**Background**

Small electronics and appliance shops still drive most of their screws by hand. We sell bench equipment to them from a catalogue and want to add an automatic screw-fastening station: a SCARA arm with a power screwdriver on a floor pedestal, with its own control box, hand pendant and screw feeder. The buyer has no robot engineer. The station is rolled up to an existing bench, set up in a day and moved on when the job changes.

**Goals**

- Drive M3 × 8 cross-recessed pan-head screws, 20 a minute, from loose screws.
- Cover a field 300 mm wide and 200 mm deep in front of the pedestal, on work faces 720 to 780 mm above the floor.
- Return to a hole within 0.1 mm.
- Carry 5 kg at the bit, and take 200 N of upward thrust there.
- Let the user change a worn bit without removing the covers.
- Sell for no more than EUR 25,000 at 200 stations a year.

**Constraints**

- The customer's bench is open below 400 mm from the floor. Nothing may stand on it.
- Floor space, arm's reach excluded: 1,000 × 700 mm.
- Mass: 200 kg at most. Two people roll it over a level shop floor.
- The floor may be drilled once the place is settled. Before that, the station must run slowly for set-up without being fixed.
- Supply: 230 V single phase, 1 kW at most, and compressed air at 6 bar.
- Indoor use, IP20. At full speed the station works behind the customer's fence.
- An emergency stop hangs within the operator's reach and withstands a push of 200 N.

The designer's answer:

**What 20 screws a minute asks**

Each screw has 3 s. Eight millimetres of M3 thread is 16 turns, or 0.64 s at 1,500 rpm. A move across the field takes about 0.6 s, and the strokes down and up about 0.35 s each. That makes 1.9 s and leaves 1.1 s for settling.

Fetching each screw from a tray would add another move and two strokes, about 1.3 s, and miss the target. So the screws are blown through a hose to the nose while the arm travels. With its head an M3 × 8 is 10.4 mm long, so it cannot tumble in a 7 mm bore.

**Link lengths set by the field and the head**

With the field 290 to 490 mm ahead of the shoulder, its far corner lies at √(490² + 150²) = 512 mm. Links of 225 and 318 mm reach 543 mm stretched and 245 mm with the elbow at 130°.

Two equal links of 271.5 mm would reach as far. But the head extends 221 mm behind the bit, so its back would pass only 50 mm from the elbow axis and hit the elbow motor's cap. With 318 mm it passes at 97 mm.

The slide travels 151 mm and takes the bit from 854 down to 703 mm. The jaws reach down to 715 mm, so they land on work at 720. Raised, they stand at 821 mm and clear work at 780.

**Two joints without backlash**

A planetary gearhead with 3 arc minutes of play would let the bit wander 543 × 0.00087 = 0.47 mm. Both joints therefore use 50:1 strain wave sets, size 25 and size 20. They are bought as component sets and built into the castings, which saves the price of housed units.

About the shoulder, with estimated masses of 8 kg for second link and head and 6 kg for the first link, the inertia is 8 × 0.45² + 5 × 0.543² + 6 × 0.13² = 3.2 kg m². Reaching 350°/s in 0.25 s takes 78 N m against a 98 N m peak. One such start and stop every 3 s averages 78 × √(0.5/3) = 32 N m against 39 rated. The set's outer ring turns the arm, which makes the ratio 51. The 400 W motor gives 1.27 × 51 = 65 N m, so the reducer sets the limit.

The elbow carries 8 × 0.225² + 5 × 0.318² = 0.91 kg m² and needs 23 N m for 360°/s in the same time, before the shoulder's motion is added. It has 24 N m rated and 56 peak.

A thrust of 200 N tilts the shoulder with 200 × 0.543 = 109 N m. On the bearing's 85 mm pitch circle that is about 2 × 109/0.085 = 2.6 kN, against 29.5 kN static. The elbow sees 64 N m, or 2.4 kN against 10.6.

**Where the arm's motors sit**

On the hub, the shoulder motor would top out at 1,143 mm and turn with its leads. It hangs in a fixed turret behind the joint instead and drives through a 1:1 toothed belt under a lid. The belt case also carries the hard stop.

The elbow motor sits on its own axis. It weighs 0.85 kg at 225 mm, which adds only 0.04 kg m², so a second belt would gain little.

**The slide, and a screw that must not fight its bearings**

A 100 W motor with a brake turns a 12 × 10 ball screw. It gives 0.32 × 2π/0.01 = 201 N before friction, 180 N rated and 500 N peak. At 400 mm/s the screw turns at 2,400 rpm.

A pair of angular-contact bearings at the top fixes the screw. Its foot is 232 mm lower in another piece, and bolt clearance and tolerances could shift it by about 1.7 mm. So the foot bearing slides in a greased seat with 2 mm below it. Clamped at both ends, the screw would load its bearings with that error.

The driver floats 10 mm on a spring, 20 to 42 N, so slide and screw need not advance in exact step. The nose stops on the work while the bit runs on through it.

To change the bit, the slide runs down until the chuck stands 34 mm clear under the head. Bracket and nose then come off the rod after one screw.

**From a heap of screws to the nose**

A vibrating bowl would need a tuned drive. The price favours a laser-cut blade, which a 20 rpm gear motor lifts through the heap 20 times a minute. It tips screws into a rail falling at 28°. A stepped disc releases them one at a time.

The hopper's lid is closed and has a knob on top. A steel tongue on its edge drops through the hood in front of a sensor, and without that sensor's signal the blade's motor gets no current.

The hose must not bend below R55, where its bore flattens to about 6.4 mm for a 5.6 mm head. It drops through the deck, turns at R150 in the pedestal and rises behind the control box. A steel sheath bent at R60 takes it through the corner of the box, so it can be replaced with the box shut. In the head it rolls in a loop of R57.

Motor, driver and sensor cables share one conduit with it. The elbow's leads lie in a slack coil inside the shoulder hub.

**A pedestal that rolls, then stands**

The toe runs forward under the bench and puts the front feet 352 mm ahead of the shoulder. The frame is 40 mm square tube with a 20 mm deck. Two ballast plates, 15 kg each, lie low on the side away from the arm.

The castor wheels hang 27 mm above the floor. Screwing the feet up further than that puts the station on its wheels.

At full speed on both joints the arm can overturn the station with an estimated 600 N m, about twice what its weight resists. More ballast would use up the mass limit, so each foot has an anchor hole. Until it is anchored, the controller holds both joints to 150°/s and 600°/s². Nothing tells the controller whether the feet are anchored after a move. So it must start at these limits whenever it is switched on, and keep to them until the user confirms on the pendant that all four anchors are tight.

**Processes for 200 a year**

- Base, turret, both links, belt lid and elbow cap are sand cast in A356 and machined where they mate. From solid, the first link would start as an 11 kg block; die-casting tools would not pay back.
- The cases of pedestal, box and feeder are laser-cut sheet and plate. Stainless steel makes the box and the screw track.
- The slide's brackets are milled from 6061.
- The head's two ABS halves are moulded. Those moulds are a heavy charge on 200 pairs a year.
- Motors, drives, reducers, bearings, screwdriver and pendant are bought.

**Assembly and service**

The pedestal is welded and coated first. The first link is built with its elbow drive and set on the base, followed by reducer, turret, belt and lid. The head is built on the second link, which is then screwed to the elbow from below. Arm, box and feeder go onto the deck in that order, and the hose is threaded last.

A 4 mm pin through two holes zeroes each arm joint. Two screws free the cover over the feeder's track, with the hopper still full.

**Check against the brief**

- 20 screws a minute: to be tested; 1.9 s of motion in 3 s, or up to 2.15 s when both joints start the same way.
- Field: met, 245 to 543 mm.
- Work height: met, with 5 mm spare at 720 and 37 mm under the held screw's point at 780.
- Return within 0.1 mm: to be tested.
- 5 kg at the bit: to be tested. Each joint has the torque to start alone. Both starting the same way at full rate would need about 120 N m at the shoulder, above its 98 N m peak, so the controller stretches such starts from 0.25 to 0.4 s. That takes 120 × 0.25/0.4 = 75 N m, averages 75 × √(0.8/3) = 39 N m, and adds about 0.15 s to the move. This average leaves nothing under the 39 rated, on estimated masses: unless weighing shows less, the start must stretch to 0.5 s, for 60 × √(1/3) = 35 N m and another 0.1 s. The elbow's 64 N m, above its 56 peak, falls to 40 at 0.4 s.
- 200 N thrust: to be tested. The slide's 500 N peak covers it for the moments of driving, but it exceeds the 180 N that the slide can hold continuously, and the screwdriver's own thrust limit must be confirmed. Over 0.64 s in 3 s it averages 92 N; whether it may last longer must be asked of the client, and would take a larger motor.
- Bit change with covers on: met, with the arm swung to the side of the bench, since the bit then hangs at 703 mm.
- Bench clearance: met. The toe stays below 400 mm up to 5 mm from the column.
- Floor space: met, 880 × 608 mm over pendant, feet and hanging cord.
- Mass: 171 kg estimated, to be weighed. Rolling by two people and set-up within a day are to be tried.
- Slow running unfixed: estimated at 141 N m overturning against 325 N m of weight; to be tested.
- 230 V and 1 kW: to be tested. The four main motors total 850 W, but do not all work at once. With the 24 V supply's 150 W that makes 1,000 W before losses, so the draw over a cycle must be added up, and the drives' power capped if it passes 1 kW.
- 6 bar air: to be tested. The inlet fittings are rated for 10 bar; the valves' rating must be confirmed.
- IP20: met where live or moving parts lie. The fan's slots are 4 mm, and the feeder's lid is closed. A finger slot of 26 × 20 mm in it would let a finger into the hopper where the blade moves, so the lid has a raised knob, and a sensor stops the blade when the lid is lifted. Tilted up at the end over the blade's tip, though, the lid can open by about 3 × 145/15 = 29 mm before the tongue has risen the 3 mm to the sensor's middle. This hazard stays open: the lid must be hinged at that end, or get a second tongue and sensor there. A label telling the user to switch the feeder off before opening it, which cuts the blade motor's current, isn't in the model yet either. A split grommet closes the feeder's side slot round its hose and cable. The base's hand hole and hose slot stay open, but only onto sheathed leads: the way into the control box is at least 140 mm off, beyond a test finger's 80 mm.
- Stop button: to be tested. On the box the pendant hangs inside the fence, out of the operator's reach at full speed. So each station needs a second hanger, which has still to be drawn: a flat 2 mm plate with the same keyholes, and bolts, backing strips and 15 mm spacers for the outside of the fence. Plate and spacers leave 17 mm behind the pendant, whose cord has a strain relief 14 mm long there and goes straight on through the fence. The pendant must hang there before the station runs at full speed. The cord unplugs at the box to go through the fence. Led 600 mm above the floor, below the lowest bit, it drops 476 mm from its socket, runs √(270² + 615²) = 672 mm to a fence 750 mm beside the shoulder, rises 476 mm and goes 500 mm forward. That is 2,124 mm of its 3 m; the reach is to be tested at the fence. The hold against 200 N is to be tested on both hangers: the push puts about 150 N on a pendant stud, only 150/(4.5 × 2) = 17 MPa on the hanger, but the pendant's threads and the wall's posts carry it too.
- Price: not costed; quotes for the parts must be summed before release. Sand castings, component reducers and the blade feeder serve it.

One trade-off remains: full speed needs floor anchors. Besides the feeder's lid, two hazards are unsolved. An overrun at full speed uses up the stop pads and their screws, and at the elbow the head's shell must then be inspected; the pads must be sized for that energy. Only the controller's keep-out zone keeps the head off feeder, box and pendant; a risk assessment must settle whether it needs a safety-rated limit.

design.py (build123d, millimetres) builds the pieces and their assembly, and ends with product, the parts list, where each made piece names the folder of its shop programs. Its other words: bodies: what moves as one, the first standing still; joins: how the copies of a body hold; joints: a tree, each at 0 in the pose drawn; stops: copies that meet at the end of a range; couples: gears, screws, belts and cables; followers: pushed along until they touch; springs: their two ends; cables: drawn only; order: each copy with the way it comes from, and how far; show: about six seconds of the product at work; yearly: how many are made in a year; spec: the ratings, loads, sizes and flows of such a product; drives: what moves each axis; tools: tool points with their payload; unit: two parts of one bought reducer or screw. Part 1 of 7:

FILE: design.py
"""Screw-fastening station: a three-axis SCARA arm with a blow-fed screwdriver, on a pedestal with control box, pendant and feeder.

x = y = 0 on the shoulder axis; the arm is stretched toward -x; the feeder stands on the -y side.
"""

import functools
import math

from build123d import *


# ---------------------------------------------------------------- Standards
PITCH = {3: 0.5, 4: 0.7, 5: 0.8, 6: 1, 8: 1.25, 10: 1.5, 14: 2}  # ISO 261 coarse threads
CLEAR = {3: 3.4, 4: 4.5, 5: 5.5, 6: 6.6, 8: 9, 10: 11}  # ISO 273 clearance holes
SINK = {3: 6, 4: 8, 5: 10, 6: 11, 10: 18}  # counterbores for ISO 4762 heads
CLINCH_HOLE, STANDOFF_HOLE = {3: 4.2, 4: 5.4}, {3: 4.2, 4: 7.1}  # for self-clinching nuts and standoffs
PANEL_THREAD = 16  # M16 x 1.5 barrels of sockets, lamps and fittings
LEAD_IN = 0.5  # chamfer at seats and spigots
SLIP = 0.04  # comes off a spigot that is pushed in by hand
TIGHT = 0.04  # goes onto a pin that is pressed in
PILOT_SLIP = 0.02  # comes off a spigot that centres a wave generator: fine turned to g6, in a seat bored to H7
DOWEL_FLOAT = 1  # the second dowel of a pair stands in a slot, free by this much each way along the line to the first
NIP = 0.2  # a bearing stands proud of its seat, so that its cap clamps it
BEARING_FIT = 0.015  # comes off the seat of a ball bearing that is pressed into aluminium
SLIDING_FIT = 0.01  # goes onto the seat of a floating bearing, which is bored to H7 on top of it
DRAFT, BLEND = 1.5, 2  # of sand castings: degrees, and the radius of inside corners
SHUT_OFF = 4  # degrees that the edge of a moulded opening leans from the pull
SKIN = 1.5  # sheet of pedestal, box and feeder
BEND_R = 2  # inside radius on the brake

# ---------------------------------------------------------------- Axes
L1, L2 = 225, 318  # shoulder to elbow, elbow to bit
ELBOW_X, BIT_X = -L1, -L1 - L2
J1_RANGE, J2_RANGE = 100, 130  # degrees each way
Z_DOWN = 100
FLOAT = 10  # the driver gives way against its spring by more than a screw's length
NOSE_STROKE = 45  # the bit runs on through the stopped nose
BUFFER_GIVE = 4  # in an overrun the lower buffer squeezes this far before metal meets
RATIO = 50  # both strain wave sets

# ---------------------------------------------------------------- Pedestal
DECK_Z, DECK_T, PLATE_T = 630, 20, 12
PED_TOE, PED_FRONT, PED_REAR = -443, -79, 371
PED_Y, PED_W = -120, 520  # middle and width: feeder and arm share the deck
PED_INSIDE = PED_W - 2 * SKIN
CORNER_Z, SKIRT_Z = 97, 109  # ground clearance at the feet and between them
NUT_ROOM = 10  # the skins reach below the foot plates and cover the lock nuts
FOOT_PLATE_Z = CORNER_Z + NUT_ROOM
SILL_Z = FOOT_PLATE_Z + PLATE_T
TOE_Z, TOE_SLOPE, TOE_R, KNEE_R = 177, 26, 20, 125
KNEE_Z = TOE_Z + (PED_FRONT - PED_TOE) * math.tan(math.radians(TOE_SLOPE))
FOOT_PLATE_W = 107
TOE_PLATE_X, HEEL_PLATE_X = PED_TOE + SKIN + FOOT_PLATE_W / 2, PED_REAR - SKIN - FOOT_PLATE_W / 2
FOOT_X, FOOT_Y, FOOT_D, FOOT_M, FOOT_H = (-352, 346), 235, 90, 14, 135
# Full speed and load need the feet anchored: mark through the pads, roll the station aside, drill and set four M8 drop-in anchors, roll it back, level it, screw the pads down.
# Until then the controller holds shoulder and elbow to 150 deg/s and 600 deg/s2: with 5 kg at the bit, 141 N m then overturn against 325 N m of weight.
ANCHOR_R, ANCHOR_D, ANCHOR_SEAT_D, ANCHOR_SEAT_Z = 34, 9, 17, 14  # each pad has its anchor hole outside the skin, with a flat seat
FOOT_PIVOT, FOOT_PIVOT_HEAD = 10, (18, 2, 6)  # the stem turns in its pad, held by a head (across, from and to z)
CASTOR_X, CASTOR_Y, CASTOR_HOLES, CASTOR_TURN, CASTOR_PAD = (-405, 329), 150, 48, (0, 180), 64  # they swivel clear of the raised feet
TUBE, TUBE_WALL, FRAME_Y = 40, 4, 185  # square tube; the frame's sides, from the middle
SILL_L, DECK_L = PED_REAR - PED_TOE - 2 * SKIN, PED_REAR - PED_FRONT - 2 * SKIN
SILL_X, DECK_X = (PED_TOE + PED_REAR) / 2, (PED_FRONT + PED_REAR) / 2
POST_L, CROSS_L = DECK_Z - DECK_T - SILL_Z - 2 * TUBE, 2 * FRAME_Y - TUBE
POST_X = (DECK_X - (DECK_L - TUBE) / 2, DECK_X + (DECK_L - TUBE) / 2)
BALLAST, BALLAST_Y, BALLAST_PLATES = (430, 180, 25), -190, 2  # low and opposite the arm: it steadies the station on its castors and before it is anchored
SERVICE_Z, SERVICE_W, SERVICE_H, SERVICE_LAP = 364, 310, 380, 20  # opening in the far side, and its cover's overlap
SERVICE_SCREWS = [(DECK_X + a * (SERVICE_W + SERVICE_LAP) / 2, SERVICE_Z + b * SERVICE_H / 2) for a in (-1, 1) for b in (-1, 0, 1)]
FRONT_PLATE_Y, FRONT_PLATE_Z, FRONT_PLATE_W, FRONT_PLATE_H, FRONT_PLATE_T = 40, 560, 160, 136, 3
FRONT_PLATE_HOLES = [(y, z) for y in (-70, 70) for z in (-56, 6)]
FRONT_PORT = (-50, 0, -45, -5)  # cable opening behind the plate: y and z from its middle
GROMMET_Y, GROMMET_Z, GROMMET_HOLE = -60, 452, 20
# The 9 x 7 screw hose never bends under R 55, where its bore is still 6.4 for a head of 5.6. It drops through the feeder's bed and the deck,
# crosses the pedestal in one wide bow, leaves by the far skin and rises behind the control box
HOSE_D, HOSE_DROP_X, HOSE_BOW_R, HOSE_EXIT_Z, HOSE_EXIT_ANGLE, HOSE_HOLE = 9, 160, 150, 592, 45, 25

# ---------------------------------------------------------------- Base and turret
BASE_H, BASE_REAR, BASE_WALL, BASE_ROOF = 307, 205, 8, 15
BASE_R, COLUMN_R = 90, 72  # the rim and cheeks; the column below the flare
RIM_Z, FLARE_Z = 275, 244
CHEEK_CURVE = [(-55, RIM_Z), (37, 211), (92, 70)]  # front edge of the flat cheeks
CHEEK_BEVEL = 14
FLANGE_FRONT, FLANGE_Y, FLANGE_T = -74, 114, 18
BASE_BOLTS = [(x, y) for x in (-55, 185) for y in (-102, 102)]
LAND_Z, LAND_D, BOLT_LANDS = 16.5, 63, [(x, math.copysign(FLANGE_Y + 8, y)) for x, y in BASE_BOLTS]  # milled under the washers
BASE_DOWELS, BASE_DOWEL_D, BASE_DOWEL_DEPTH = [(-25, 102), (155, -102)], 8, 10
GRIP_SLOT = (2, 64, 251, 272)  # x and z of the hand hole
SIDE_PANEL, PANEL_DEPTH = (69, 184, 70, 271), 2.5
CORNER_PANEL = [(10, 247, 1.5), (64, 247, 3), (64, 186, 1.5)]
HOSE_PORT = (168, 44, 28)  # x, z and diameter of the way into the base for the feeder's air hose and cable
BOX_PORT_Z, BOX_PORT_D, BASE_PORT_D = 232, 44, 47  # from the base into the control box; the cast hole is the wider
ROOF_PORT = (138.5, 178.5, -60, 60)  # x and y of the cables' way to the turret
BASE_TOP = DECK_Z + BASE_H
RING_D, RING_BORE, RING_H, RING_SINK, RING_TIGHT = 137, 125, 17, 2, 0.09
TURRET_R, TURRET_CENTRE, TURRET_REAR, TURRET_WALL = 94, 203, 205, 5
TURRET_H, TURRET_SHOULDER, TURRET_CHAMFER = 105, 71, 5
NECK_FRONT, NECK_Y, NECK_R = 123, 56, 30
TURRET_PAD = (143, 169, 15, 55)  # x and z of the rating plate's pad
TURRET_SCREWS = [(188, -74), (188, 74), (131, -44), (131, 44)]
TURRET_DOWELS, TURRET_DOWEL_D, TURRET_DOWEL_DEPTH = [(180, -80), (180, 80)], 5, 7
TURRET_BOSS_H, TURRET_DECK = 18, 18

# ---------------------------------------------------------------- Shoulder drive, all of it
SET_25 = dict(od=85, w=10, pcd=75, m=4, length=37, pitch_d=63.5, boss=40, bore=20, boss_pcd=30, boss_m=6, hub_up=5.2, hub=25.1, ring_t=3)  # strain wave cup set, size 25
SET_20 = dict(od=70, w=7.5, pcd=62, m=3, length=33.5, pitch_d=50.8, boss=32, bore=16, boss_pcd=24, boss_m=5, hub_up=4.7, hub=20.9, ring_t=2.5)  # size 20
SPLINE_SCREWS, CUP_SCREWS, WAVE_BORE, WAVE_KEY = 12, 8, 11, 4
J1_BEARING = dict(bore=55, od=120, w=15, pitch_d=85, roller=6)  # bolted crossed roller bearing
J1_INNER_PCD, J1_OUTER_PCD, J1_BOLTS, J1_SINK = 65, 105, 8, 5.4
POST_PILOT, POST_FLANGE = 46, 76
POST_DOWEL_ANGLE = 22.5
HTD5 = dict(pitch=5, teeth=30, od=46.6, depth=2.16, top=3.25, bottom=3.05, corner=1.48, face=17, flange=51, flange_t=1.5, hub=33, hub_l=8, bore=14, key=5, screw=5,
            width=15, back=1.168, land=0.572, tooth=[(0.58, 1.942), (1.069, 1.608), (1.436, 0.969), (1.8, 0)], belt_teeth=95)
HTD3 = dict(pitch=3, teeth=24, od=22.16, depth=1.28, top=2, bottom=1.84, corner=0.88, face=10.3, flange=26, flange_t=1.2, hub=16, hub_l=7.5, bore=8, key=0, screw=4,
            width=9, back=0.799, land=0.381, tooth=[(0.354, 1.148), (0.653, 0.944), (0.877, 0.553), (1.1, 0)], belt_teeth=70)
J1_MOTOR_X = (HTD5["belt_teeth"] - HTD5["teeth"]) * HTD5["pitch"] / 2
SERVO_400 = dict(square=60, corner=78, pilot=50, pcd=70, m=5, body=80, brake=0, encoder=24, shaft=14, shaft_l=30, plug_y=-6, axial=True, keyway=(5, 16, 17))
SERVO_200 = dict(square=60, corner=78, pilot=50, pcd=70, m=4, body=62, brake=0, encoder=24, shaft=11, shaft_l=22, plug_y=-12, axial=False, keyway=(4, 10, 16))
SERVO_100 = dict(square=40, corner=54, pilot=30, pcd=46, m=4, body=54, brake=30, encoder=22, shaft=8, shaft_l=25, plug_y=0, axial=False, keyway=None)
MOTOR_FLANGE_T, MOTOR_PILOT_H, PLUG_H, PLUG_W, PLUG_L, SHAFT_FLAT = 7, 3, 9, 13, 14, 0.5
MOTOR_WINDOW, NOTCH_X, NOTCH_W, NOTCH_Y = (68, 66), 156, 17, 48  # the motor slides 2 each way; its power plug with its lead, and the elbow's cables, pass in the notches
CASE_SCREWS = [(138, -43), (138, 43), (186, -42), (186, 42)]
CASE_DOWELS, CASE_DOWEL_D = [(174, -48), (174, 48)], 6
PLATE_SCREWS = [(120, -25), (120, 25), (170, -38.5), (170, 38.5)]
MOTOR_PLATE_T, MOTOR_PLATE_FRONT, TENSION_X, TENSION_SIZE = 6, 112, 100, (12, 30, 10)
CARTRIDGE_D, CARTRIDGE_L, CARTRIDGE_FLANGE_T, CARTRIDGE_WAY = 42, 65, 8, 45  # it stands on the circular spline and passes freely through the belt case
B6002, B608, B7000 = (15, 32, 9), (8, 22, 7), (10, 26, 8)  # bore, outside, width
INPUT_SEAL, ELBOW_SEAL = (15, 32, 7), (45, 62, 8)
INPUT_BEARINGS, INPUT_COLLAR_T = (19, CARTRIDGE_L - B6002[2]), 3  # from the cartridge's foot
GROOVE_W, GROOVE_DEPTH = 2, 1.2  # for O-rings of 1.5 cord
LEAD_D, LEAD_PITCH, LEAD_Y, LEAD_WINDOW = 5, 5.5, 40, (30, 18)  # the elbow's two leads: their plugs pass this window in the belt case, and a split grommet then grips them
LEAD_LOOP_R, LEAD_LOOP_Z, LEAD_LOOP_DROP = 35, 1020, 7  # their loop round the cartridge, and its fall in a turn; the shoulder winds it between R 30 and R 42
CLIP_X, CLIP_T, CLIP_TAB = 90, 1.2, 12  # a clip holds them before that
STOP_R, STOP_W, STOP_H, STOP_HALF, STOP_SCREW_ANGLE = 55, 17, 26, 16, 9  # a steel arc hangs from the belt case into the link's hub
BUMPER_ANGLE, BUMPER_H, OVERRUN = 24, 24, 3  # a urethane pad on each of its ends; degrees from the end of the range to the stop
LUG_D, LUG_Z = 19, 82  # two ribs in the hub meet the pads
LUG_ANGLE = J1_RANGE + OVERRUN + STOP_HALF + BUMPER_ANGLE + math.degrees(math.asin(LUG_D / 2 / STOP_R))
ZERO_PIN = 4  # pushed through two holes in line, it sets the shoulder or the elbow to zero after a service

# ---------------------------------------------------------------- Belt case and lid
CASE_Z, CASE_T = BASE_TOP + TURRET_H, 10
CASE_TOP = CASE_Z + CASE_T
LID_R, LID_TAIL, LID_TAIL_R = 68, (165, 24), 34
LID_H, LID_WALL, LID_FLANGE, LID_FLANGE_T, LID_DRAFT, LID_EDGE = 47, 4, 6, 6, 3, 10
LID_SCREWS = [(x, s * y) for x, y in ((-43.5, 50.5), (82, 61.5), (183.5, 51)) for s in (-1, 1)]
LID_GROOVE, LID_BOSS_X, BOSS_D = 11, 144, 13

# ---------------------------------------------------------------- First link
LINK1_Z, HUB_R, HUB_H, ELBOW_R, ELBOW_H, LINK_WALL = 955, 71.5, 84, 47.5, 61, 5
LINK1_BACK = [(-138, 55), (-25, HUB_H)]  # the back rises from the elbow to the hub
LINK1_BOSS_X, LINK1_BOSS_TOP = -104, 76
J1_RECESS, J1_RELIEF, J1_CUP_ROOM, J1_SEAT, J1_BOSS_D, J1_BOSS_H, TROUGH_Z = 2, 91, 67, 27, 98, 44, 22
LINK1_WINDOW = (26, 34, 58)  # width, from and to z: the cables' way out of the hub
LINK1_CABLE_X, LINK1_CABLE_D = -160, 22
COVER_SCREWS = [(x, s * y) for x, y in ((-196, 43.5), (-152, 48), (-102, 53)) for s in (-1, 1)]
CAP_LENGTH, CAP_R, CAP_H, CAP_WALL, CAP_FLANGE_R, CAP_FLANGE_T, CAP_EDGE, CAP_GROOVE = 52, 46, 107, 4, 49.5, 7, 7, 9
CAP_SCREWS = [(x, s * y) for x, y in ((-31, 30), (16.5, 43), (86, 26.5)) for s in (-1, 1)]  # from the elbow axis
CAP_Z = LINK1_Z + ELBOW_H

# ---------------------------------------------------------------- Elbow drive, all of it
J2_BEARING = dict(bore=40, od=65, w=10, pitch_d=52, roller=3.8)  # crossed roller bearing
RETAINER_D, RETAINER_T, RETAINER_PCD, RETAINER_SCREWS, J2_RECESS = 86, 10, 75, 8, 4
J2_CUP_ROOM, J2_SEAT = 56, 38.5
ADAPTER_D, ADAPTER_SPIGOT_H, ADAPTER_T = 79, 6, 15
ELBOW_FLANGE, ELBOW_FLANGE_T, ELBOW_PCD, ELBOW_BOLTS, ELBOW_FLANGE_Z = 66, 8, 55, 8, 939
CLAMP_DISC_D = 47
J2_STOP_R, J2_STOP_Z, STUD_HEAD, STUD_SPACER = 65, 946, 13, 4  # the head of an M8 screw stands on the second link
J2_OVERRUN = 0.5  # degrees from the end of the range to the stop, which holds the head off the first link
J2_STOP_ANGLE, CATCH_ANGLE, STOP_NOTCH_H, ELBOW_BUMPER_H = 180 - J2_RANGE - J2_OVERRUN, 34.5, 5, 8  # the stud meets a thin urethane pad, which the head of another M8 screw backs
J2_ZERO_R = 39

# ---------------------------------------------------------------- Second link
LINK2_Z, LINK2_H, LINK2_LOW, LINK2_R, LINK2_Y = 907, 45, 35, 47, 45
LINK2_BACK = [(-112, LINK2_LOW), (-12, LINK2_H + 1)]
SCREW_TRACK_R, SCREW_TRACK_Z = (48, 57), 43.5  # milled round the elbow: the heads of the link cover's front screws pass over it
LINK2_WEB, LINK2_POCKET_D, PAD_T, PAD_Y = 22, 70, 13, 58
PAD_FRONT, PAD_REAR = 34, 158  # from the bit, like all x of the head
PAD_Z = LINK2_Z + PAD_T

# ---------------------------------------------------------------- Head
HEAD_Z, HEAD_R, HEAD_WALL, HEAD_EDGE, HEAD_DRAFT = 894, 68, 2.5, 6, 0.6
HEAD_REAR, HEAD_TAIL, HEAD_H, HEAD_ROOF = 174, 221, 363, 338
HEAD_STEP, HEAD_NOTCH = (22, 47), (143, 165)  # x of the roof's slope; z of the tail's underside
HEAD_FRONT_SCREWS = [36 + 90 * k for k in range(4)]
STAY_X, STAY_W, STAY_Y, FLOOR_T, ROOF_SEAT, FITTING_TURN, SHELL_TAB_T = -64, 24, 6, 2, 3, 18, 2
FLOOR_SCREWS = [(x, y) for x in (46, 142) for y in (-47, 47)]
HEAD_PLUG_X, HEAD_PLUG_HOLE, HEAD_PLUG_D = -50, 16, 20
HOSE_X, HOSE_LEG_X, HOSE_LOOP_Z = -32, -48, 1135  # the screw hose rises from the nose through the floor, and rolls in a loop whose other leg stands still
HOSE_CLIP_X, HOSE_CLIP_Z, HOSE_U_R = 50, 1030, 56  # that leg's clip, and the bend under it that brings the hose from the conduit
HOSE_ARM_Y, HOSE_ARM_T, HOSE_ARM_W, HOSE_ARM_SCREWS = -50, 2, 24, (-6, 6)  # the clip's arm on the upright's near edge
GUIDE_D, GUIDE_BORE, GUIDE_FLANGE, GUIDE_FLANGE_T, RING_SENSOR_W, RING_SENSOR_HOLES = 15, 11, 19, 3, 22, 28  # the bush that it slides in
DRIVER_LEAD_D, DRIVER_CLIP_AT = 6, (54, 1154)  # the screwdriver's lead, and its clip on the screw support's front
CONDUIT_X, CONDUIT_D, CONDUIT_BORE, FITTING_D, FITTING_H, FITTING_SCREWS, FITTING_FLANGE_T = 140, 37, 30, 46, 47, 33, 2.5
SHEATH_D, SHEATH_WALL, SHEATH_R, SHEATH_ANGLE, SHEATH_TAIL = 12, 1, 60, 55, 20  # the steel tube that takes the hose from the conduit out of the control box
CORE_PCD, CORE_D, INSERT_Z, INSERT_H = 17, (6, DRIVER_LEAD_D, 5, 4, HOSE_D + 0.5), 4, 12  # the inserts' ways for what runs in the conduit; the hose slides in the widest
SHEATH_SOCKET, SHEATH_GRIP = 8, 0.4  # that way is widened so deep to grip the sheath; its rest lines the sheath's mouth
SHEATH_TOP = INSERT_Z + SHEATH_SOCKET
CORE_START, CORE_TWIST = 36, 126  # degrees: the first way at the head, and the bundle's twist from there to the box
ROOF_Z = HEAD_Z + HEAD_ROOF
# The slide, all of it
RAIL_X, RAIL_L, RAIL_Z, RAIL_PITCH, RAIL_H, BLOCK_L, BLOCK_HOLES = 103, 286, 1065, 60, 28, 61.4, 26  # size 15 profile rail
BLOCK_X = RAIL_X - RAIL_H
UPRIGHT_T, UPRIGHT_Y, UPRIGHT_STEP_Y, TOP_PLATE_T = 15, (-35, 60), 19, 6
UPRIGHT_H = ROOF_Z - ROOF_SEAT - TOP_PLATE_T - PAD_Z
UPRIGHT_X = RAIL_X + UPRIGHT_T / 2
UPRIGHT_BOLTS, UPRIGHT_DOWELS, TOP_PLATE_SCREWS = (-26, 0, 24, 48), (-13, 36), (-26, 9)
UPRIGHT_DOWEL_D, UPRIGHT_DOWEL_DEPTH = 4, 7
TOP_PLATE_X, TOP_BUFFER_X, LOW_BUFFER, BUFFER_D, LOW_BUFFER_H, TOP_BUFFER_H = (72, 181), 80, (67, -30), 15, 15, 20
SCREW_X, SCREW_Y, SCREW_D, SCREW_LEAD = 79, 40, 12, 10
SCREW_FLOAT, SCREW_JOURNAL_L = 2, 10  # the screw's foot floats: its bearing slides in a greased seat, this far above the floor
SCREW_SEAT_D, SCREW_SEAT_DEPTH = B608[1] + SLIDING_FIT, B608[2] + SCREW_FLOAT
CIRCLIP = dict(t=0.8, groove=7.6, groove_w=0.9, back=1.5, lug=3.2, lug_w=2.4, gap=1.8, hole=1.2)  # DIN 471 8 x 0.8 keeps that bearing on the journal
NUT_D, NUT_L, NUT_FLANGE, NUT_FLANGE_T, NUT_FLATS, NUT_PCD = 24, 40, 40, 10, 30, 32
SUPPORT_Z, SUPPORT_H, SUPPORT_W, SUPPORT_LIP, SUPPORT_CAP_T, SUPPORT_CAP_HOLES = 1148, 20, 38, 4, 3, 26
SUPPORT_BOLTS, SUPPORT_BOLT_Z = (-14, 14), 6
Z_MOTOR_X = SCREW_X + (HTD3["belt_teeth"] - HTD3["teeth"]) * HTD3["pitch"] / 2
Z_MOTOR_Z, Z_PULLEY_Z, Z_PLATE_SCREWS = 1172, 1179, (-6, 6)
CARRIAGE_Z, CARRIAGE_H, CARRIAGE_WEB = 1057, 44, 14
HOLDER_Z, HOLDER_ARM_T, HOLDER_BACK, HOLDER_R, CLAMP_Y, SLIT = 1121, 18, (10, 40, 44), 23, 26, 3
BOLT_AT, BOLT_D, GUIDE_PIN_AT, GUIDE_PIN_D = (65, -32), 8, (40, -20), 6
FLOAT_SPRING = dict(wire=1.4, outer=15, active_coils=7, free_length=39, fitted_length=30)  # 20 N at rest, 42 N at the end of the float
NOSE_SPRING = dict(wire=1, outer=13.5, active_coils=26, free_length=169, fitted_length=131)
JAW_SPRING = dict(wire=0.55, outer=3.8, active_coils=3.5, free_length=5.8, fitted_length=4.7)
DRIVER_D, DRIVER_Z, DRIVER_L = 32, 1020, 155
SPINDLE_L, CHUCK_L, CHUCK_WAY = 60, 28, 18  # at full stroke the chuck stands 34 clear under the head, where a hand works its sleeve
HEAD_BOARD, HEAD_BOARD_AT, HEAD_BOARD_HOLES, BOARD_T, BOARD_HOLE, BOARD_LIFT = (50, 56), (-8, 1035), (40, 46), 1.6, 3.2, 8
SEAT_SENSOR_AT = (47, 19)  # its face stands 1 off the landed collar
# Rod, bracket and nose
ROD_X, ROD_D, ROD_Z, ROD_L, ROD_FLAT, ROD_SINK = 51, 10, 816, 330, 1, 2.2
BUSH_D, BUSH_FLANGE, BUSH_FLANGE_T, BUSH_L = 16, 22, 3, 13
COLLAR_D, COLLAR_H, YOKE_T = 26, LOW_BUFFER_H - BUSH_FLANGE_T - BUFFER_GIVE, 12
COLLAR_Z = PAD_Z + BUSH_FLANGE_T + Z_DOWN - NOSE_STROKE
YOKE_Z = HOLDER_Z + HOLDER_ARM_T / 2 + BUSH_FLANGE_T
BIT_D, BIT_Z, BIT_L, BIT_HEX = 5, 803, 150, 6.35  # ISO 1173 E 6.3 shank
BIT_GROOVE, BIT_GROOVE_D, LOCK_BALL = 9.5, 4.7, 4.8  # its groove, from the shank's end, takes the chuck's ball
TIP_Z, NOSE_TOP, NOSE_LOW, NOSE_CORE, NOSE_SPIGOT, NOSE_BORE = 770, 49, 20, 9.5, 9, 6
INLET_Z, INLET_ANGLE, INLET_FACE, INLET_SEAT, INLET_D, INLET_L = 23, 30, 27, 5, 7, 19
BRACKET_T, BRACKET_W, BRACKET_FRONT, BRACKET_BEVEL, BRACKET_CLAMP_X = 12, 16, -11, 9, 10
JAW_W, JAW_IN, JAW_OUT, JAW_TOP, JAW_PIVOT, JAW_SPRING_Z, JAW_OPEN, JAW_PIN = 12, 6, 10.5, 47, (8.25, 34), 42.5, 5.4, 2
JAW_THROAT, JAW_SEAT, JAW_MOUTH, JAW_VEE = 3.1, (2, 5), 7.5, 120  # the screw's head lands on two V-shaped ramps, and its point stands 3.7 out of the shut jaws
JAW_TIP, JAW_PAD, JAW_PART = 5.6, 4, 0.05  # a pad on each jaw shuts against the nose, just before the jaws would meet
JUNCTION_D, INLET_PAST = 6.2, 0.5  # the inlet runs past the axis into a wider bore, so that no screw meets a step

# ---------------------------------------------------------------- Control box and pendant
BOX_GAP = 3  # to the base's raw cast face
BOX_X0, BOX_X1, BOX_Y, BOX_H, BOX_RETURN = BASE_REAR + BOX_GAP, 370, 135, 470, 17
BOX_TOP = DECK_Z + BOX_H
BOX_BOLTS = [(x, y) for x in (255, 345) for y in (-100, 100)]
BOX_COVER_SCREWS = [(y, z) for y in (-125, 125) for z in (30, 235, 440)]
DSUB_X, PORT_X, SOCKET_Z, DSUB_PITCH = (237, 282), (319, 351), 315, 25
DSUB_FRONT, DSUB_REAR, DSUB_CUTOUT, JACK_THREAD = (16.3, 7.9), (19.3, 10.7), (20.5, 11.4), 2.84  # IEC 60807-3 size E; 4-40 UNC
AIR_AT, EARTH_AT = (328, 139), (328, 18)  # x and height over the deck, like all on the box's walls
DOME_AT, BOX_CONDUIT_AT, BOX_FITTING_TURN = (317, -20), (316, 100), -40
VENT_X, VENT_Z, VENT_W, VENT_H, VENT_DEPTH, VENT_T, VENT_TABS = 258.5, 124, 71, 210, 28, 1, (-80, 80)
LOUVRE, LOUVRE_PITCH, LOUVRE_COUNT, LOUVRE_Z = (46, 11, 5), 18.5, 7, 14  # length, width, height
VENT_TAB_W, VENT_HOOK, MAT_SCREW_DEPTH, MAT_SCREW_HOLE = 12, 6, 12, 2.3
LATCH_X, LATCH_Z, LATCH_HOLES, LATCH_REACH = 317, [VENT_Z + z for z in VENT_TABS], (8, 22), 17
FAN_Z, FAN, FAN_T, FAN_HOLES, FAN_BORE, FAN_SCREW = 150, 60, 15, 50, 57, 4.8
GRILLE_SLOT, GRILLE_PITCH, GRILLE_COUNT = 4, 6, 9  # the wall is the fan's finger guard: ISO 13857 slots
PENDANT_X, PENDANT_Z, PENDANT_W, PENDANT_H, PENDANT_T, PENDANT_GRIP = 306, 1033, 188, 130, 36, 37
PENDANT_HOLES, PENDANT_HOLES_X, STOP_BUTTON_X, SCREEN = 67, 2, 105, (172, 108)
PENDANT_CORD_X, PENDANT_SOCKET_AT, ENABLING_BAR = 80, (270, 446), (104, 120, -30, 30)  # on its back and on the box's far wall
KEYHOLE_D, KEYHOLE_LIFT, STUD_SHOULDER = 9, 9, (4.5, 2.2, 2)  # it hangs on four studs (shoulder across and long, head) and lifts off
HANGER_T, HANGER_GAP, HANGER_W, HANGER_LIP, HANGER_LIP_X, HANGER_SCREWS = 2, 2.5, 90, (45, 26), -22, (-12, 12)
# Inside the box, by y and height over the deck, all of it
BACKPLATE, BACKPLATE_T, BACKPLATE_LIFT = (232, 446), 4, 6
BACKPLATE_SCREWS = [(side * y, z) for side in (-1, 1) for y, z in ((108, 20), (108, 236), (72, 450))]
BACKPLATE_CORNER = (21, 43)  # cut off, so that it slides in past the hose's sheath
BACKPLATE_X = BOX_X0 + BACKPLATE_LIFT + BACKPLATE_T
DRIVE_Y, DRIVE_Z, DRIVE_SIZE, DRIVE_LUGS = (-85, -40, 5, 50, 95), 348, (105, 40, 150), 162
DIN_Z, DIN_Y, DIN_L, DIN_SCREWS = 160, -17, 164, (-92, 58)
BREAKER_Y, CONTACTOR_Y, RELAY_Y, TERMINALS_Y = -68, -25, 11, 38
FILTER_AT, FILTER_LUGS = (91, 160), 84
SUPPLY_AT, SUPPLY_LUGS = (-22, 62), 170
RESISTOR_AT, RESISTOR_LUGS, BATTERY_AT, BATTERY_LUGS = (90, 62), 84, (-66, 234), 62  # the battery lies on the fan's side, away from the resistor
IO_BOARD, IO_BOARD_AT, IO_BOARD_HOLES = (90, 100), (305, 66), (80, 90)
INLET_AT, INLET_CUTOUT, INLET_HOLES = (320, 175), (28, 48), 40
DUMP_VALVE_AT, VALVE_HOLES = (300, -45), 35

# ---------------------------------------------------------------- Feeder: x as the station's, y from its middle, z from its underside
FEEDER_Y, FEEDER_W, FEEDER_SIDE_T, FEEDER_FOOT_H = -220, 160, 2, 12
FEEDER_Z = DECK_Z + FEEDER_FOOT_H
FEEDER_IN = FEEDER_W / 2 - FEEDER_SIDE_T
FEEDER_H, FEEDER_LEDGE, FEEDER_END = 203, 166, 216
FEEDER_OUTLINE = [(-31, 0), (-78, 43), (-78, 147), (-32, FEEDER_H), (168, FEEDER_H), (168, FEEDER_LEDGE), (FEEDER_END, FEEDER_LEDGE), (FEEDER_END, 0)]
FEEDER_FEET = [(x, y) for x in (-11, 197) for y in (-62, 62)]
FEEDER_BED_T, BED_SCREWS_X, TIE_BARS, HOPPER_SCREWS = 8, (6, 196), [(-56, 59), (196, 60)], [(-2, 103), (23, 103), (31, 117)]
HATCH, LID_GRIP_AT = (-18, 131, -42, 62), (56, 10)
LID_SENSOR_AT, LID_TONGUE = (112, -59), (-53, 12, 9)  # the sensor's screw; y of the tongue's face, 1 off the sensor, its width and depth
REGULATOR_AT, FEEDER_LAMP_AT, FEEDER_BUTTON_AT, FEEDER_SWITCH_AT = (190, -55), (9, -62), (148, -60), (-55, 35)
TRACK_OPENING = (140, -35, 44)  # hood and end are open over rail and escapement, from this x, y and z on
TRACK_LAP, TRACK_PLAY, TRACK_SCREWS_Y, TRACK_SCREW_Z, TRACK_FOOT = 4, 0.5, (-10, 50), 32, 10  # its cover lifts off when two screws are out
# Its mechanism. Places on the rail count along it from its upper end, and above its top
TRACK_W, TRACK_DEPTH, HEAD_ROOM, HEAD_WAY = 3.4, 10, 2.9, 6.2  # for M3 x 8 pan head screws, ISO 7045: 0.5 over their heads
CHUTE_TOP, CHUTE_SLOPE, CHUTE_L, CHUTE_W, CHUTE_H = (76, 138), 28, 72, 10, 22
CHUTE_SCREWS, CHUTE_SCREW_DEPTH, GUARD_SCREWS = (18, 58), 16, (36, 56)
BLADE_PIVOT, BLADE_R, BLADE_T, BLADE_HUB, BLADE_LIFT = (40, -24), 142, 8, 9, 36
CHUTE_R, BLADE_GAP, BLADE_STEP = math.hypot(*BLADE_PIVOT), 0.4, 0.3  # rail and blade end in arcs about the pivot, so their gap stays shut; the raised blade stands a step above the rail
CHUTE_CHIN, BLADE_ARM, BLADE_HEEL = 199, 202, 206  # degrees about the pivot, from the rail's way: where the two arcs end, and the way of the raised blade's lower edge
PIVOT_D, PIVOT_L, PIVOT_M, PIVOT_THREAD, PIVOT_BUSH = 8, 10, 6, 11, (10, 9.5, 15, 1)  # ISO 7379; its bush: across and long, flange across and thick
ECCENTRIC_D, ECCENTRIC_THROW, ECCENTRIC_HUB, ECCENTRIC_SCREW_Z = 48, 15, (16, 6), 10.5  # it lifts the blade, which sinks by its weight
WEB_T, WEB_ALONG, WEB_BOLTS = 8, (10, 67), (36, 72)
HOPPER_TOP, HOPPER_NEAR, HOPPER_WALL, HOPPER_LEG, HOPPER_SLOPE = 196, -46, 3, 8, 35  # filled to the rail's upper end, it holds about 700 screws
HOPPER_END, HOPPER_END_H, HOPPER_LAP, BRUSH_UP = 5, 26, 3, 16  # its end wall, on the rail; its mouth laps the hatch; the brush's screw over the bristles' tips
DISC_D, DISC_TRACK, DISC_GAP, DROP_R, FLARE = 44, 19.2, 0.1, 25, 0.4
GATE_X, GATE_Y, GATE_H, GATE_FLOOR, GATE_GAP = (-28, 32), 30, 19.7, 16.5, 0.3
DISC_ALONG, POCKET_Z = CHUTE_L + GATE_GAP - GATE_X[0], GATE_FLOOR - TRACK_DEPTH
DISC_T, DISC_SCREW_Z = GATE_H - POCKET_Z - 2 * DISC_GAP, 5
TONGUE_ALONG, TONGUE_T, TONGUE_SCREWS, TONGUE_SCREW_DEPTH = 45, 6, (51, 61), 7
GATE_SCREWS = [(x, y) for x in (-22, 14) for y in (-24, 24)]
GEAR_MOTOR_HOLES, GEAR_MOTOR_OFFSET, GEAR_SHAFT_D = [(-13.4, 0.75), (13.4, 0.75)], 7, 6
STEPPER_W, STEPPER_L, STEPPER_HOLES, STEPPER_PILOT, STEPPER_SHAFT, STEPPER_SHAFT_L = 35, 26, 26, 22, 5, 20  # NEMA 14
STRIP_AT, STRIP_WAYS, STRIP_PITCH = (139, -68), 12, 8
STRIP_HOLES = (STRIP_WAYS + 1) * STRIP_PITCH
BLOW_VALVE_AT, BLOW_PORT_Z, COVER_T = (40, -42), 10, 5
SENSOR_TURNS, SENSOR_OFFSET = (0, -90), 11  # one light sensor sees the waiting screw, the other gives the disc's stepper its zero


# ================================================================ Features that the pieces share
UP, DOWN, LEFT, RIGHT, NEAR, FAR = (0, 0, 1), (0, 0, -1), (-1, 0, 0), (1, 0, 0), (0, -1, 0), (0, 1, 0)
LOW = (Align.CENTER, Align.CENTER, Align.MIN)
CUT, KEEP = Mode.SUBTRACT, Mode.INTERSECT
AXIS = [(0, 0)]


def polar(r, angle, centre=(0, 0)):
    return centre[0] + r * math.cos(math.radians(angle)), centre[1] + r * math.sin(math.radians(angle))


def bolt_circle(d, count, start=0, centre=(0, 0)):
    return [polar(d / 2, start + 360 * k / count, centre) for k in range(count)]


def corners(width, height, centre=(0, 0)):
    return [(centre[0] + a * width / 2, centre[1] + b * height / 2) for a in (-1, 1) for b in (-1, 1)]


def level(points, z, x=0, y=0):
    """Points of a plan, at height z and moved by x and y."""
    return [(px + x, py + y, z) for px, py in points]


def outline(*points):
    """A closed sketch through the points; a third number rounds that corner."""
    with BuildSketch() as sketch:
        Polygon(*[p[:2] for p in points], align=None)
        for x, y, r in [p for p in points if len(p) > 2 and p[2]]:
            fillet(min(sketch.vertices(), key=lambda v: math.hypot(v.X - x, v.Y - y)), r)
    return sketch.sketch


def panel(x0, x1, y0, y1, r=0):
    return outline((x0, y0, r), (x1, y0, r), (x1, y1, r), (x0, y1, r))


def disc(d, x=0, y=0):
    with BuildSketch() as sketch:
        with Locations((x, y)):
            Circle(d / 2)
    return sketch.sketch


def band(*circles):
    """The sketch that a band encloses, drawn taut round circles (x, y, radius) listed anticlockwise."""
    pairs = list(zip(circles, circles[1:] + circles[:1]))
    turns = [math.degrees(math.atan2(b[1] - a[1], b[0] - a[0]) - math.acos((a[2] - b[2]) / math.dist(a[:2], b[:2]))) for a, b in pairs]
    with BuildSketch() as sketch:
        with BuildLine():
            for k, (a, b) in enumerate(pairs):
                start, end = turns[k - 1], turns[k]
                ThreePointArc(polar(a[2], start, a), polar(a[2], start + (end - start) % 360 / 2, a), polar(a[2], end, a))
                Line(polar(a[2], end, a), polar(b[2], end, b))
        make_face()
    return sketch.sketch


def strip(points, t, r=BEND_R):
    """The section of a bent sheet: one face runs through the points, the metal lies to its left; a third number is that bend's inside radius."""
    ways = [Vector(b[0] - a[0], b[1] - a[1]).normalized() for a, b in zip(points, points[1:])]
    face, back = [], []
    for point, before, after in zip(points, ways[:1] + ways, ways + ways[-1:]):
        turn, inside = before.cross(after).Z, point[2] if len(point) > 2 else r
        shift = Vector(-before.Y - after.Y, before.X + after.X) * (t / (1 + before.dot(after)))
        bent = abs(turn) > 1e-9
        face.append((*point[:2], bent * (inside + t * (turn > 0))))
        back.append((point[0] + shift.X, point[1] + shift.Y, bent * (inside + t * (turn < 0))))
    return outline(*face, *back[::-1])


def laid(sketch, axis, at):
    """A sketch laid square to an axis: it reads (x, y) along z, (x, z) along y and (y, z) along x."""
    return {"z": Plane.XY.offset(at), "y": Plane.XZ.offset(-at), "x": Plane.YZ.offset(at)}[axis] * sketch


def prism(sketch, axis, start, end, mode=Mode.ADD):
    extrude(laid(sketch, axis, start), end - start, dir={"z": UP, "y": FAR, "x": RIGHT}[axis], mode=mode)


def drafted(plan, z0, z1, angle=DRAFT, mode=Mode.ADD):
    """A body from z0 to z1 whose plan(grow) draws in by the draft on the way."""
    loft([laid(plan(0), "z", z0), laid(plan(-abs(z1 - z0) * math.tan(math.radians(angle))), "z", z1)], ruled=True, mode=mode)


def blend(part, z, r, where=lambda edge: True):
    """Rounds the inside corners where walls stand on the face that looks up at height z."""
    floor = [face for face in part.faces().filter_by(Plane.XY) if abs(face.center().Z - z) < 1e-4 and face.normal_at().Z > 0]
    walls = [edge for face in part.faces() if face.bounding_box().max.Z > z + 0.1 for edge in face.edges()]
    fillet([edge for face in floor for edge in face.edges() if where(edge) and any(edge.is_same(other) for other in walls)], r)


def turned(*profile, mode=Mode.ADD):
    """A body of revolution about z, from its (radius, z) profile."""
    revolve(laid(outline(*profile), "y", 0), Axis.Z, mode=mode)


def block(x0, x1, y0, y1, z0, z1, mode=Mode.ADD):
    with Locations(((x0 + x1) / 2, (y0 + y1) / 2, (z0 + z1) / 2)):
        Box(abs(x1 - x0), abs(y1 - y0), abs(z1 - z0), mode=mode)


def bar(d, z0, z1, at=AXIS, mode=Mode.ADD):
    with Locations(*level(at, z0)):
        Cylinder(d / 2, z1 - z0, align=LOW, mode=mode)


def bore(d, z0, z1, at=AXIS):
    bar(d, z0, z1, at, CUT)


def boss(d, z0, z1, at=AXIS, mode=Mode.ADD):
    """A cast boss or cored hole, d across at z1 and wider by the draft toward z0."""
    with Locations(*[Plane(p, z_dir=UP if z1 > z0 else DOWN) for p in level(at, z0)]):
        Cone(d / 2 + abs(z1 - z0) * math.tan(math.radians(DRAFT)), d / 2, abs(z1 - z0), align=LOW, mode=mode)


def pin(d, length, feet, way, mode=Mode.ADD):
    with Locations(*[Plane(p, z_dir=way) for p in feet]):
        Cylinder(d / 2, length, align=LOW, mode=mode)


def hole(d, depth, mouths, way=DOWN):
    pin(d, depth, mouths, way, CUT)


def tapped(m, depth, mouths, way=DOWN):
    """Blind threads; the tap drill goes three pitches further."""
    hole(m, depth, mouths, way)
    hole(round(m - PITCH[m], 1), depth + 3 * PITCH[m], mouths, way)


def counterbored(m, sunk, depth, mouths, way=DOWN):
    hole(SINK[m], sunk, mouths, way)
    hole(CLEAR[m], depth, mouths, way)


def countersunk(m, depth, mouths, way=DOWN):
    """For ISO 10642 heads."""
    hole(CLEAR[m], depth, mouths, way)
    with Locations(*[Plane(p, z_dir=way) for p in mouths]):
        Cone(1.12 * m, CLEAR[m] / 2, 1.12 * m - CLEAR[m] / 2, align=LOW, mode=CUT)


def seat(d, depth, mouths, way=DOWN):
    """A bore that something fits into, with its lead-in."""
    hole(d, depth, mouths, way)
    with Locations(*[Plane(p, z_dir=way) for p in mouths]):
        Cone(d / 2 + LEAD_IN, d / 2, LEAD_IN, align=LOW, mode=CUT)


def slots(length, width, z0, z1, at):
    with BuildSketch() as sketch:
        with Locations(*at):
            SlotOverall(length, width)
    prism(sketch.sketch, "z", z0, z1, CUT)


def dowel_slot(d, dowels):
    """The second dowel's slot points at the first, or at a pilot: it clocks the piece, however their distance scatters."""
    (x0, y0), (x1, y1) = dowels
    with BuildSketch() as sketch:
        with Locations((x1, y1)):
            SlotCenterToCenter(2 * DOWEL_FLOAT, d + PILOT_SLIP, rotation=math.degrees(math.atan2(y1 - y0, x1 - x0)))
    return sketch.sketch


def hexagon(flats, z0, z1, mode=Mode.ADD):
    with BuildSketch() as sketch:
        RegularPolygon(flats / 2, 6, major_radius=False)
    prism(sketch.sketch, "z", z0, z1, mode)


def keyway(d, key, length, z, mode=CUT):
    """A DIN 6885 keyway on the +x side of a shaft, with its middle at z."""
    prism(band((0, z - (length - key) / 2, key / 2), (0, z + (length - key) / 2, key / 2)), "x", d / 2 - 0.6 * key, d / 2 + 0.4 * key, mode)


def cup_low(size):
    """The output face of a strain wave set, from its circular spline's seat."""
    return size["hub_up"] + size["w"] - size["length"]


def cup_boss_t(size):
    return round(0.084 * size["pitch_d"], 1)


def pulley_length(size):
    return size["hub_l"] + 2 * size["flange_t"] + size["face"]


# Levels in the two joints
J1_BEARING_Z = LINK1_Z + J1_RECESS - J1_BEARING["w"]
J1_SPLINE_Z = LINK1_Z + J1_SEAT

J1_CUP_Z = J1_SPLINE_Z + cup_low(SET_25)
CARTRIDGE_Z = J1_SPLINE_Z + SET_25["w"]
J1_PULLEY_Z = CASE_TOP + MOTOR_PLATE_T + 2
J1_PULLEY_TOP = J1_PULLEY_Z + pulley_length(HTD5)
J2_BEARING_Z = LINK1_Z + J2_RECESS
J2_SPLINE_Z = LINK1_Z + J2_SEAT
J2_CUP_Z = J2_SPLINE_Z + cup_low(SET_20)
CLAMP_DISC_T = J2_CUP_Z - J2_BEARING_Z - J2_BEARING["w"]
POST_DOWEL = [polar(J1_INNER_PCD / 2, POST_DOWEL_ANGLE)]
ELBOW_DOWEL, ELBOW_DOWEL_D, ELBOW_DOWEL_DEPTH = [polar(ELBOW_PCD / 2, POST_DOWEL_ANGLE)], 4, 6
LUG_ANGLES, STOP_SCREWS = (-LUG_ANGLE, LUG_ANGLE), [polar(STOP_R, side * STOP_SCREW_ANGLE) for side in (-1, 1)]
J1_ZERO, J2_ZERO = [polar(STOP_R, LUG_ANGLE)], [(J2_ZERO_R, 0)]


def cores(twist=0):
    return bolt_circle(CORE_PCD, len(CORE_D), CORE_START + twist)


# ================================================================ Pedestal
def square_tube(length):
    """Lies along x about its middle."""
    with BuildPart() as tube:
        prism(panel(-TUBE / 2, TUBE / 2, -TUBE / 2, TUBE / 2, 1.5 * TUBE_WALL), "x", -length / 2, length / 2)
        inner = TUBE / 2 - TUBE_WALL
        prism(panel(-inner, inner, -inner, inner, TUBE_WALL / 2), "x", -length / 2, length / 2, CUT)
    return tube.part


def make_sill_tube():
    return square_tube(SILL_L)


def make_deck_tube():
    return square_tube(DECK_L)


def vented_tube(length):
    with BuildPart() as tube:
        add(square_tube(length))
        hole(4, TUBE / 2, [(0, 0, TUBE / 2)])  # lets the air out while it is welded shut
    return tube.part


def make_post_tube():
    return vented_tube(POST_L)


def make_cross_tube():
    return vented_tube(CROSS_L)


def castor_screws(x):
    return [p for side in (-1, 1) for p in corners(CASTOR_HOLES, CASTOR_HOLES, (x, side * CASTOR_Y))]


def foot_plate(foot_x, castor_x):
    with BuildPart() as plate:
        prism(panel(-FOOT_PLATE_W / 2, FOOT_PLATE_W / 2, -PED_INSIDE / 2, PED_INSIDE / 2, 3), "z", 0, PLATE_T)
        bore(FOOT_M, 0, PLATE_T, [(foot_x, side * FOOT_Y) for side in (-1, 1)])
        bore(6, 0, PLATE_T, castor_screws(castor_x))
    return plate.part


def make_toe_plate():
    return foot_plate(FOOT_X[0] - TOE_PLATE_X, CASTOR_X[0] - TOE_PLATE_X)


def make_heel_plate():
    return foot_plate(FOOT_X[1] - HEEL_PLATE_X, CASTOR_X[1] - HEEL_PLATE_X)


def make_castor_pad():
    """Brings a castor down to the skins' edge."""
    half = CASTOR_PAD / 2
    with BuildPart() as pad:
        prism(panel(-half, half, -half, half, 4), "z", 0, NUT_ROOM)
        bore(CLEAR[8], 0, NUT_ROOM, corners(CASTOR_HOLES, CASTOR_HOLES))
    return pad.part


def make_deck():
    """Origin on the shoulder axis, in the top face."""
    with BuildPart() as deck:
        prism(panel(DECK_X - DECK_L / 2, DECK_X + DECK_L / 2, PED_Y - PED_INSIDE / 2, PED_Y + PED_INSIDE / 2, 1), "z", -DECK_T, 0)
        bore(10, -DECK_T, 0, BASE_BOLTS)
        bore(BASE_DOWEL_D, -DECK_T, 0, BASE_DOWELS)
        bore(6, -DECK_T, 0, BOX_BOLTS)
        bore(BOX_PORT_D, -DECK_T, 0, [(HOSE_DROP_X, FEEDER_Y)])
    return deck.part


def make_ballast_plate():
    length, width, t = BALLAST
    with BuildPart() as plate:
        prism(panel(-length / 2, length / 2, -width / 2, width / 2, 10), "z", 0, t)
    return plate.part


def make_near_skin():
    """Origin on the floor below the shoulder axis, in the sheet's -y face."""
    toe_end, heel_start = TOE_PLATE_X + FOOT_PLATE_W / 2, HEEL_PLATE_X - FOOT_PLATE_W / 2
    with BuildPart() as skin:
        prism(outline((PED_TOE, CORNER_Z), (toe_end, CORNER_Z), (toe_end, SKIRT_Z), (heel_start, SKIRT_Z), (heel_start, CORNER_Z), (PED_REAR, CORNER_Z),
                      (PED_REAR, DECK_Z), (PED_FRONT, DECK_Z), (PED_FRONT, KNEE_Z, KNEE_R), (PED_TOE, TOE_Z, TOE_R)), "y", 0, SKIN)
    return skin.part


def make_far_skin():
    with BuildPart() as skin:
        add(make_near_skin())
        prism(panel(DECK_X - SERVICE_W / 2, DECK_X + SERVICE_W / 2, SERVICE_Z - SERVICE_H / 2, SERVICE_Z + SERVICE_H / 2, 8), "y", 0, SKIN, CUT)
        hole(CLINCH_HOLE[4], SKIN, [(x, 0, z) for x, z in SERVICE_SCREWS], FAR)
        hole(HOSE_HOLE, SKIN, [(HOSE_DROP_X, 0, HOSE_EXIT_Z)], FAR)
    return skin.part


def make_front_skin():
    """One sheet from the deck down the knee to the toe."""
    y, z = FRONT_PLATE_Y - PED_Y, FRONT_PLATE_Z
    with BuildPart() as skin:
        prism(strip([(PED_FRONT, DECK_Z), (PED_FRONT, KNEE_Z, KNEE_R), (PED_TOE, TOE_Z, TOE_R - SKIN), (PED_TOE, CORNER_Z)], SKIN), "y", -PED_INSIDE / 2, PED_INSIDE / 2)
        hole(CLINCH_HOLE[4], SKIN, [(PED_FRONT, y + dy, z + dz) for dy, dz in FRONT_PLATE_HOLES], RIGHT)
        prism(panel(y + FRONT_PORT[0], y + FRONT_PORT[1], z + FRONT_PORT[2], z + FRONT_PORT[3], 5), "x", PED_FRONT, PED_FRONT + SKIN, CUT)
        hole(GROMMET_HOLE, SKIN, [(PED_FRONT, GROMMET_Y - PED_Y, GROMMET_Z)], RIGHT)
    return skin.part


def make_rear_skin():
    with BuildPart() as skin:
        block(0, SKIN, -PED_INSIDE / 2, PED_INSIDE / 2, 0, DECK_Z - CORNER_Z)
    return skin.part


def make_front_plate():
    with BuildPart() as plate:
        prism(panel(-FRONT_PLATE_W / 2, FRONT_PLATE_W / 2, -FRONT_PLATE_H / 2, FRONT_PLATE_H / 2, 4), "x", -FRONT_PLATE_T, 0)
        hole(CLEAR[4], FRONT_PLATE_T, [(0, y, z) for y, z in FRONT_PLATE_HOLES], LEFT)
    return plate.part


def make_service_cover():
    """Shuts the far side's opening; with the skins' origin."""
    w, h = SERVICE_W / 2 + SERVICE_LAP, SERVICE_H / 2 + SERVICE_LAP
    with BuildPart() as cover:
        prism(panel(DECK_X - w, DECK_X + w, SERVICE_Z - h, SERVICE_Z + h, 8), "y", 0, SKIN)
        hole(CLEAR[4], SKIN, [(x, 0, z) for x, z in SERVICE_SCREWS], FAR)
    return cover.part


# ================================================================ Base, turret, belt case
def base_section(inset):
    """Half the column's section, (radius, z): it flares into the rim."""
    column, rim, top = COLUMN_R - inset, BASE_R - inset, BASE_H - (BASE_ROOF if inset else 0)
    with BuildSketch() as section:
        with BuildLine():
            Polyline((rim, RIM_Z + inset / 2), (rim, top), (0, top), (0, 0), (column, 0), (column, FLARE_Z + inset / 2))
            TangentArc((column, FLARE_Z + inset / 2), (rim, RIM_Z + inset / 2), tangent=(0, 1))
        make_face()
    return section.sketch


def cheek_outline(shift, top):
    """A cheek from the side, with its curved front edge moved back by shift."""
    curve = [(CHEEK_CURVE[0][0] + 2.4 * shift, top), *[(x + 1.3 * shift, z) for x, z in CHEEK_CURVE[1:]]]
    with BuildSketch() as cheek:
        with BuildLine():
            ThreePointArc(*curve)
            Polyline(curve[-1], (curve[-1][0] + 2, 0), (BASE_REAR + 10, 0), (BASE_REAR + 10, top), curve[0])
        make_face()
    return cheek.sketch


def base_plan(inset, half_width):
    """The rear face leans from the parting in the middle."""
    rear, lean = BASE_REAR - inset, half_width * math.tan(math.radians(1))
    return outline((-200, -half_width), (rear - lean, -half_width, 4), (rear, 0), (rear - lean, half_width, 4), (-200, half_width))


@functools.cache
def base_form(inset=0):
    """The column with its rim and cheeks; with an inset, the room inside it."""
    rim, top = BASE_R - inset, RIM_Z + 12
    with BuildPart() as cheek:
        loft([laid(cheek_outline(inset - shift, top), "y", y) for shift, y in ((CHEEK_BEVEL + 1, 20), (CHEEK_BEVEL, COLUMN_R - inset - 2), (0, rim))], ruled=True)
        prism(band((0, 0, rim), (2 * BASE_REAR, 0, rim)), "z", 0, BASE_H, KEEP)
    with BuildPart() as form:
        revolve(laid(base_section(inset), "x", 0), Axis.Z, 90)
        prism(base_section(inset), "x", 0, BASE_REAR + 10)
        add(cheek.part)
        mirror(about=Plane.XZ)
        prism(base_plan(inset, rim + 0.01), "z", 0, BASE_H, KEEP)
        if inset:
            fillet(form.faces().sort_by(Axis.Z)[-1].edges(), BLEND)
    return form.part


def side_pocket(plan, depth, side):
    """A pocket in a cheek, drafted toward its floor."""
    loft([laid(plan(0), "y", side * BASE_R), laid(plan(-depth * math.tan(math.radians(3))), "y", side * (BASE_R - depth))], ruled=True, mode=CUT)
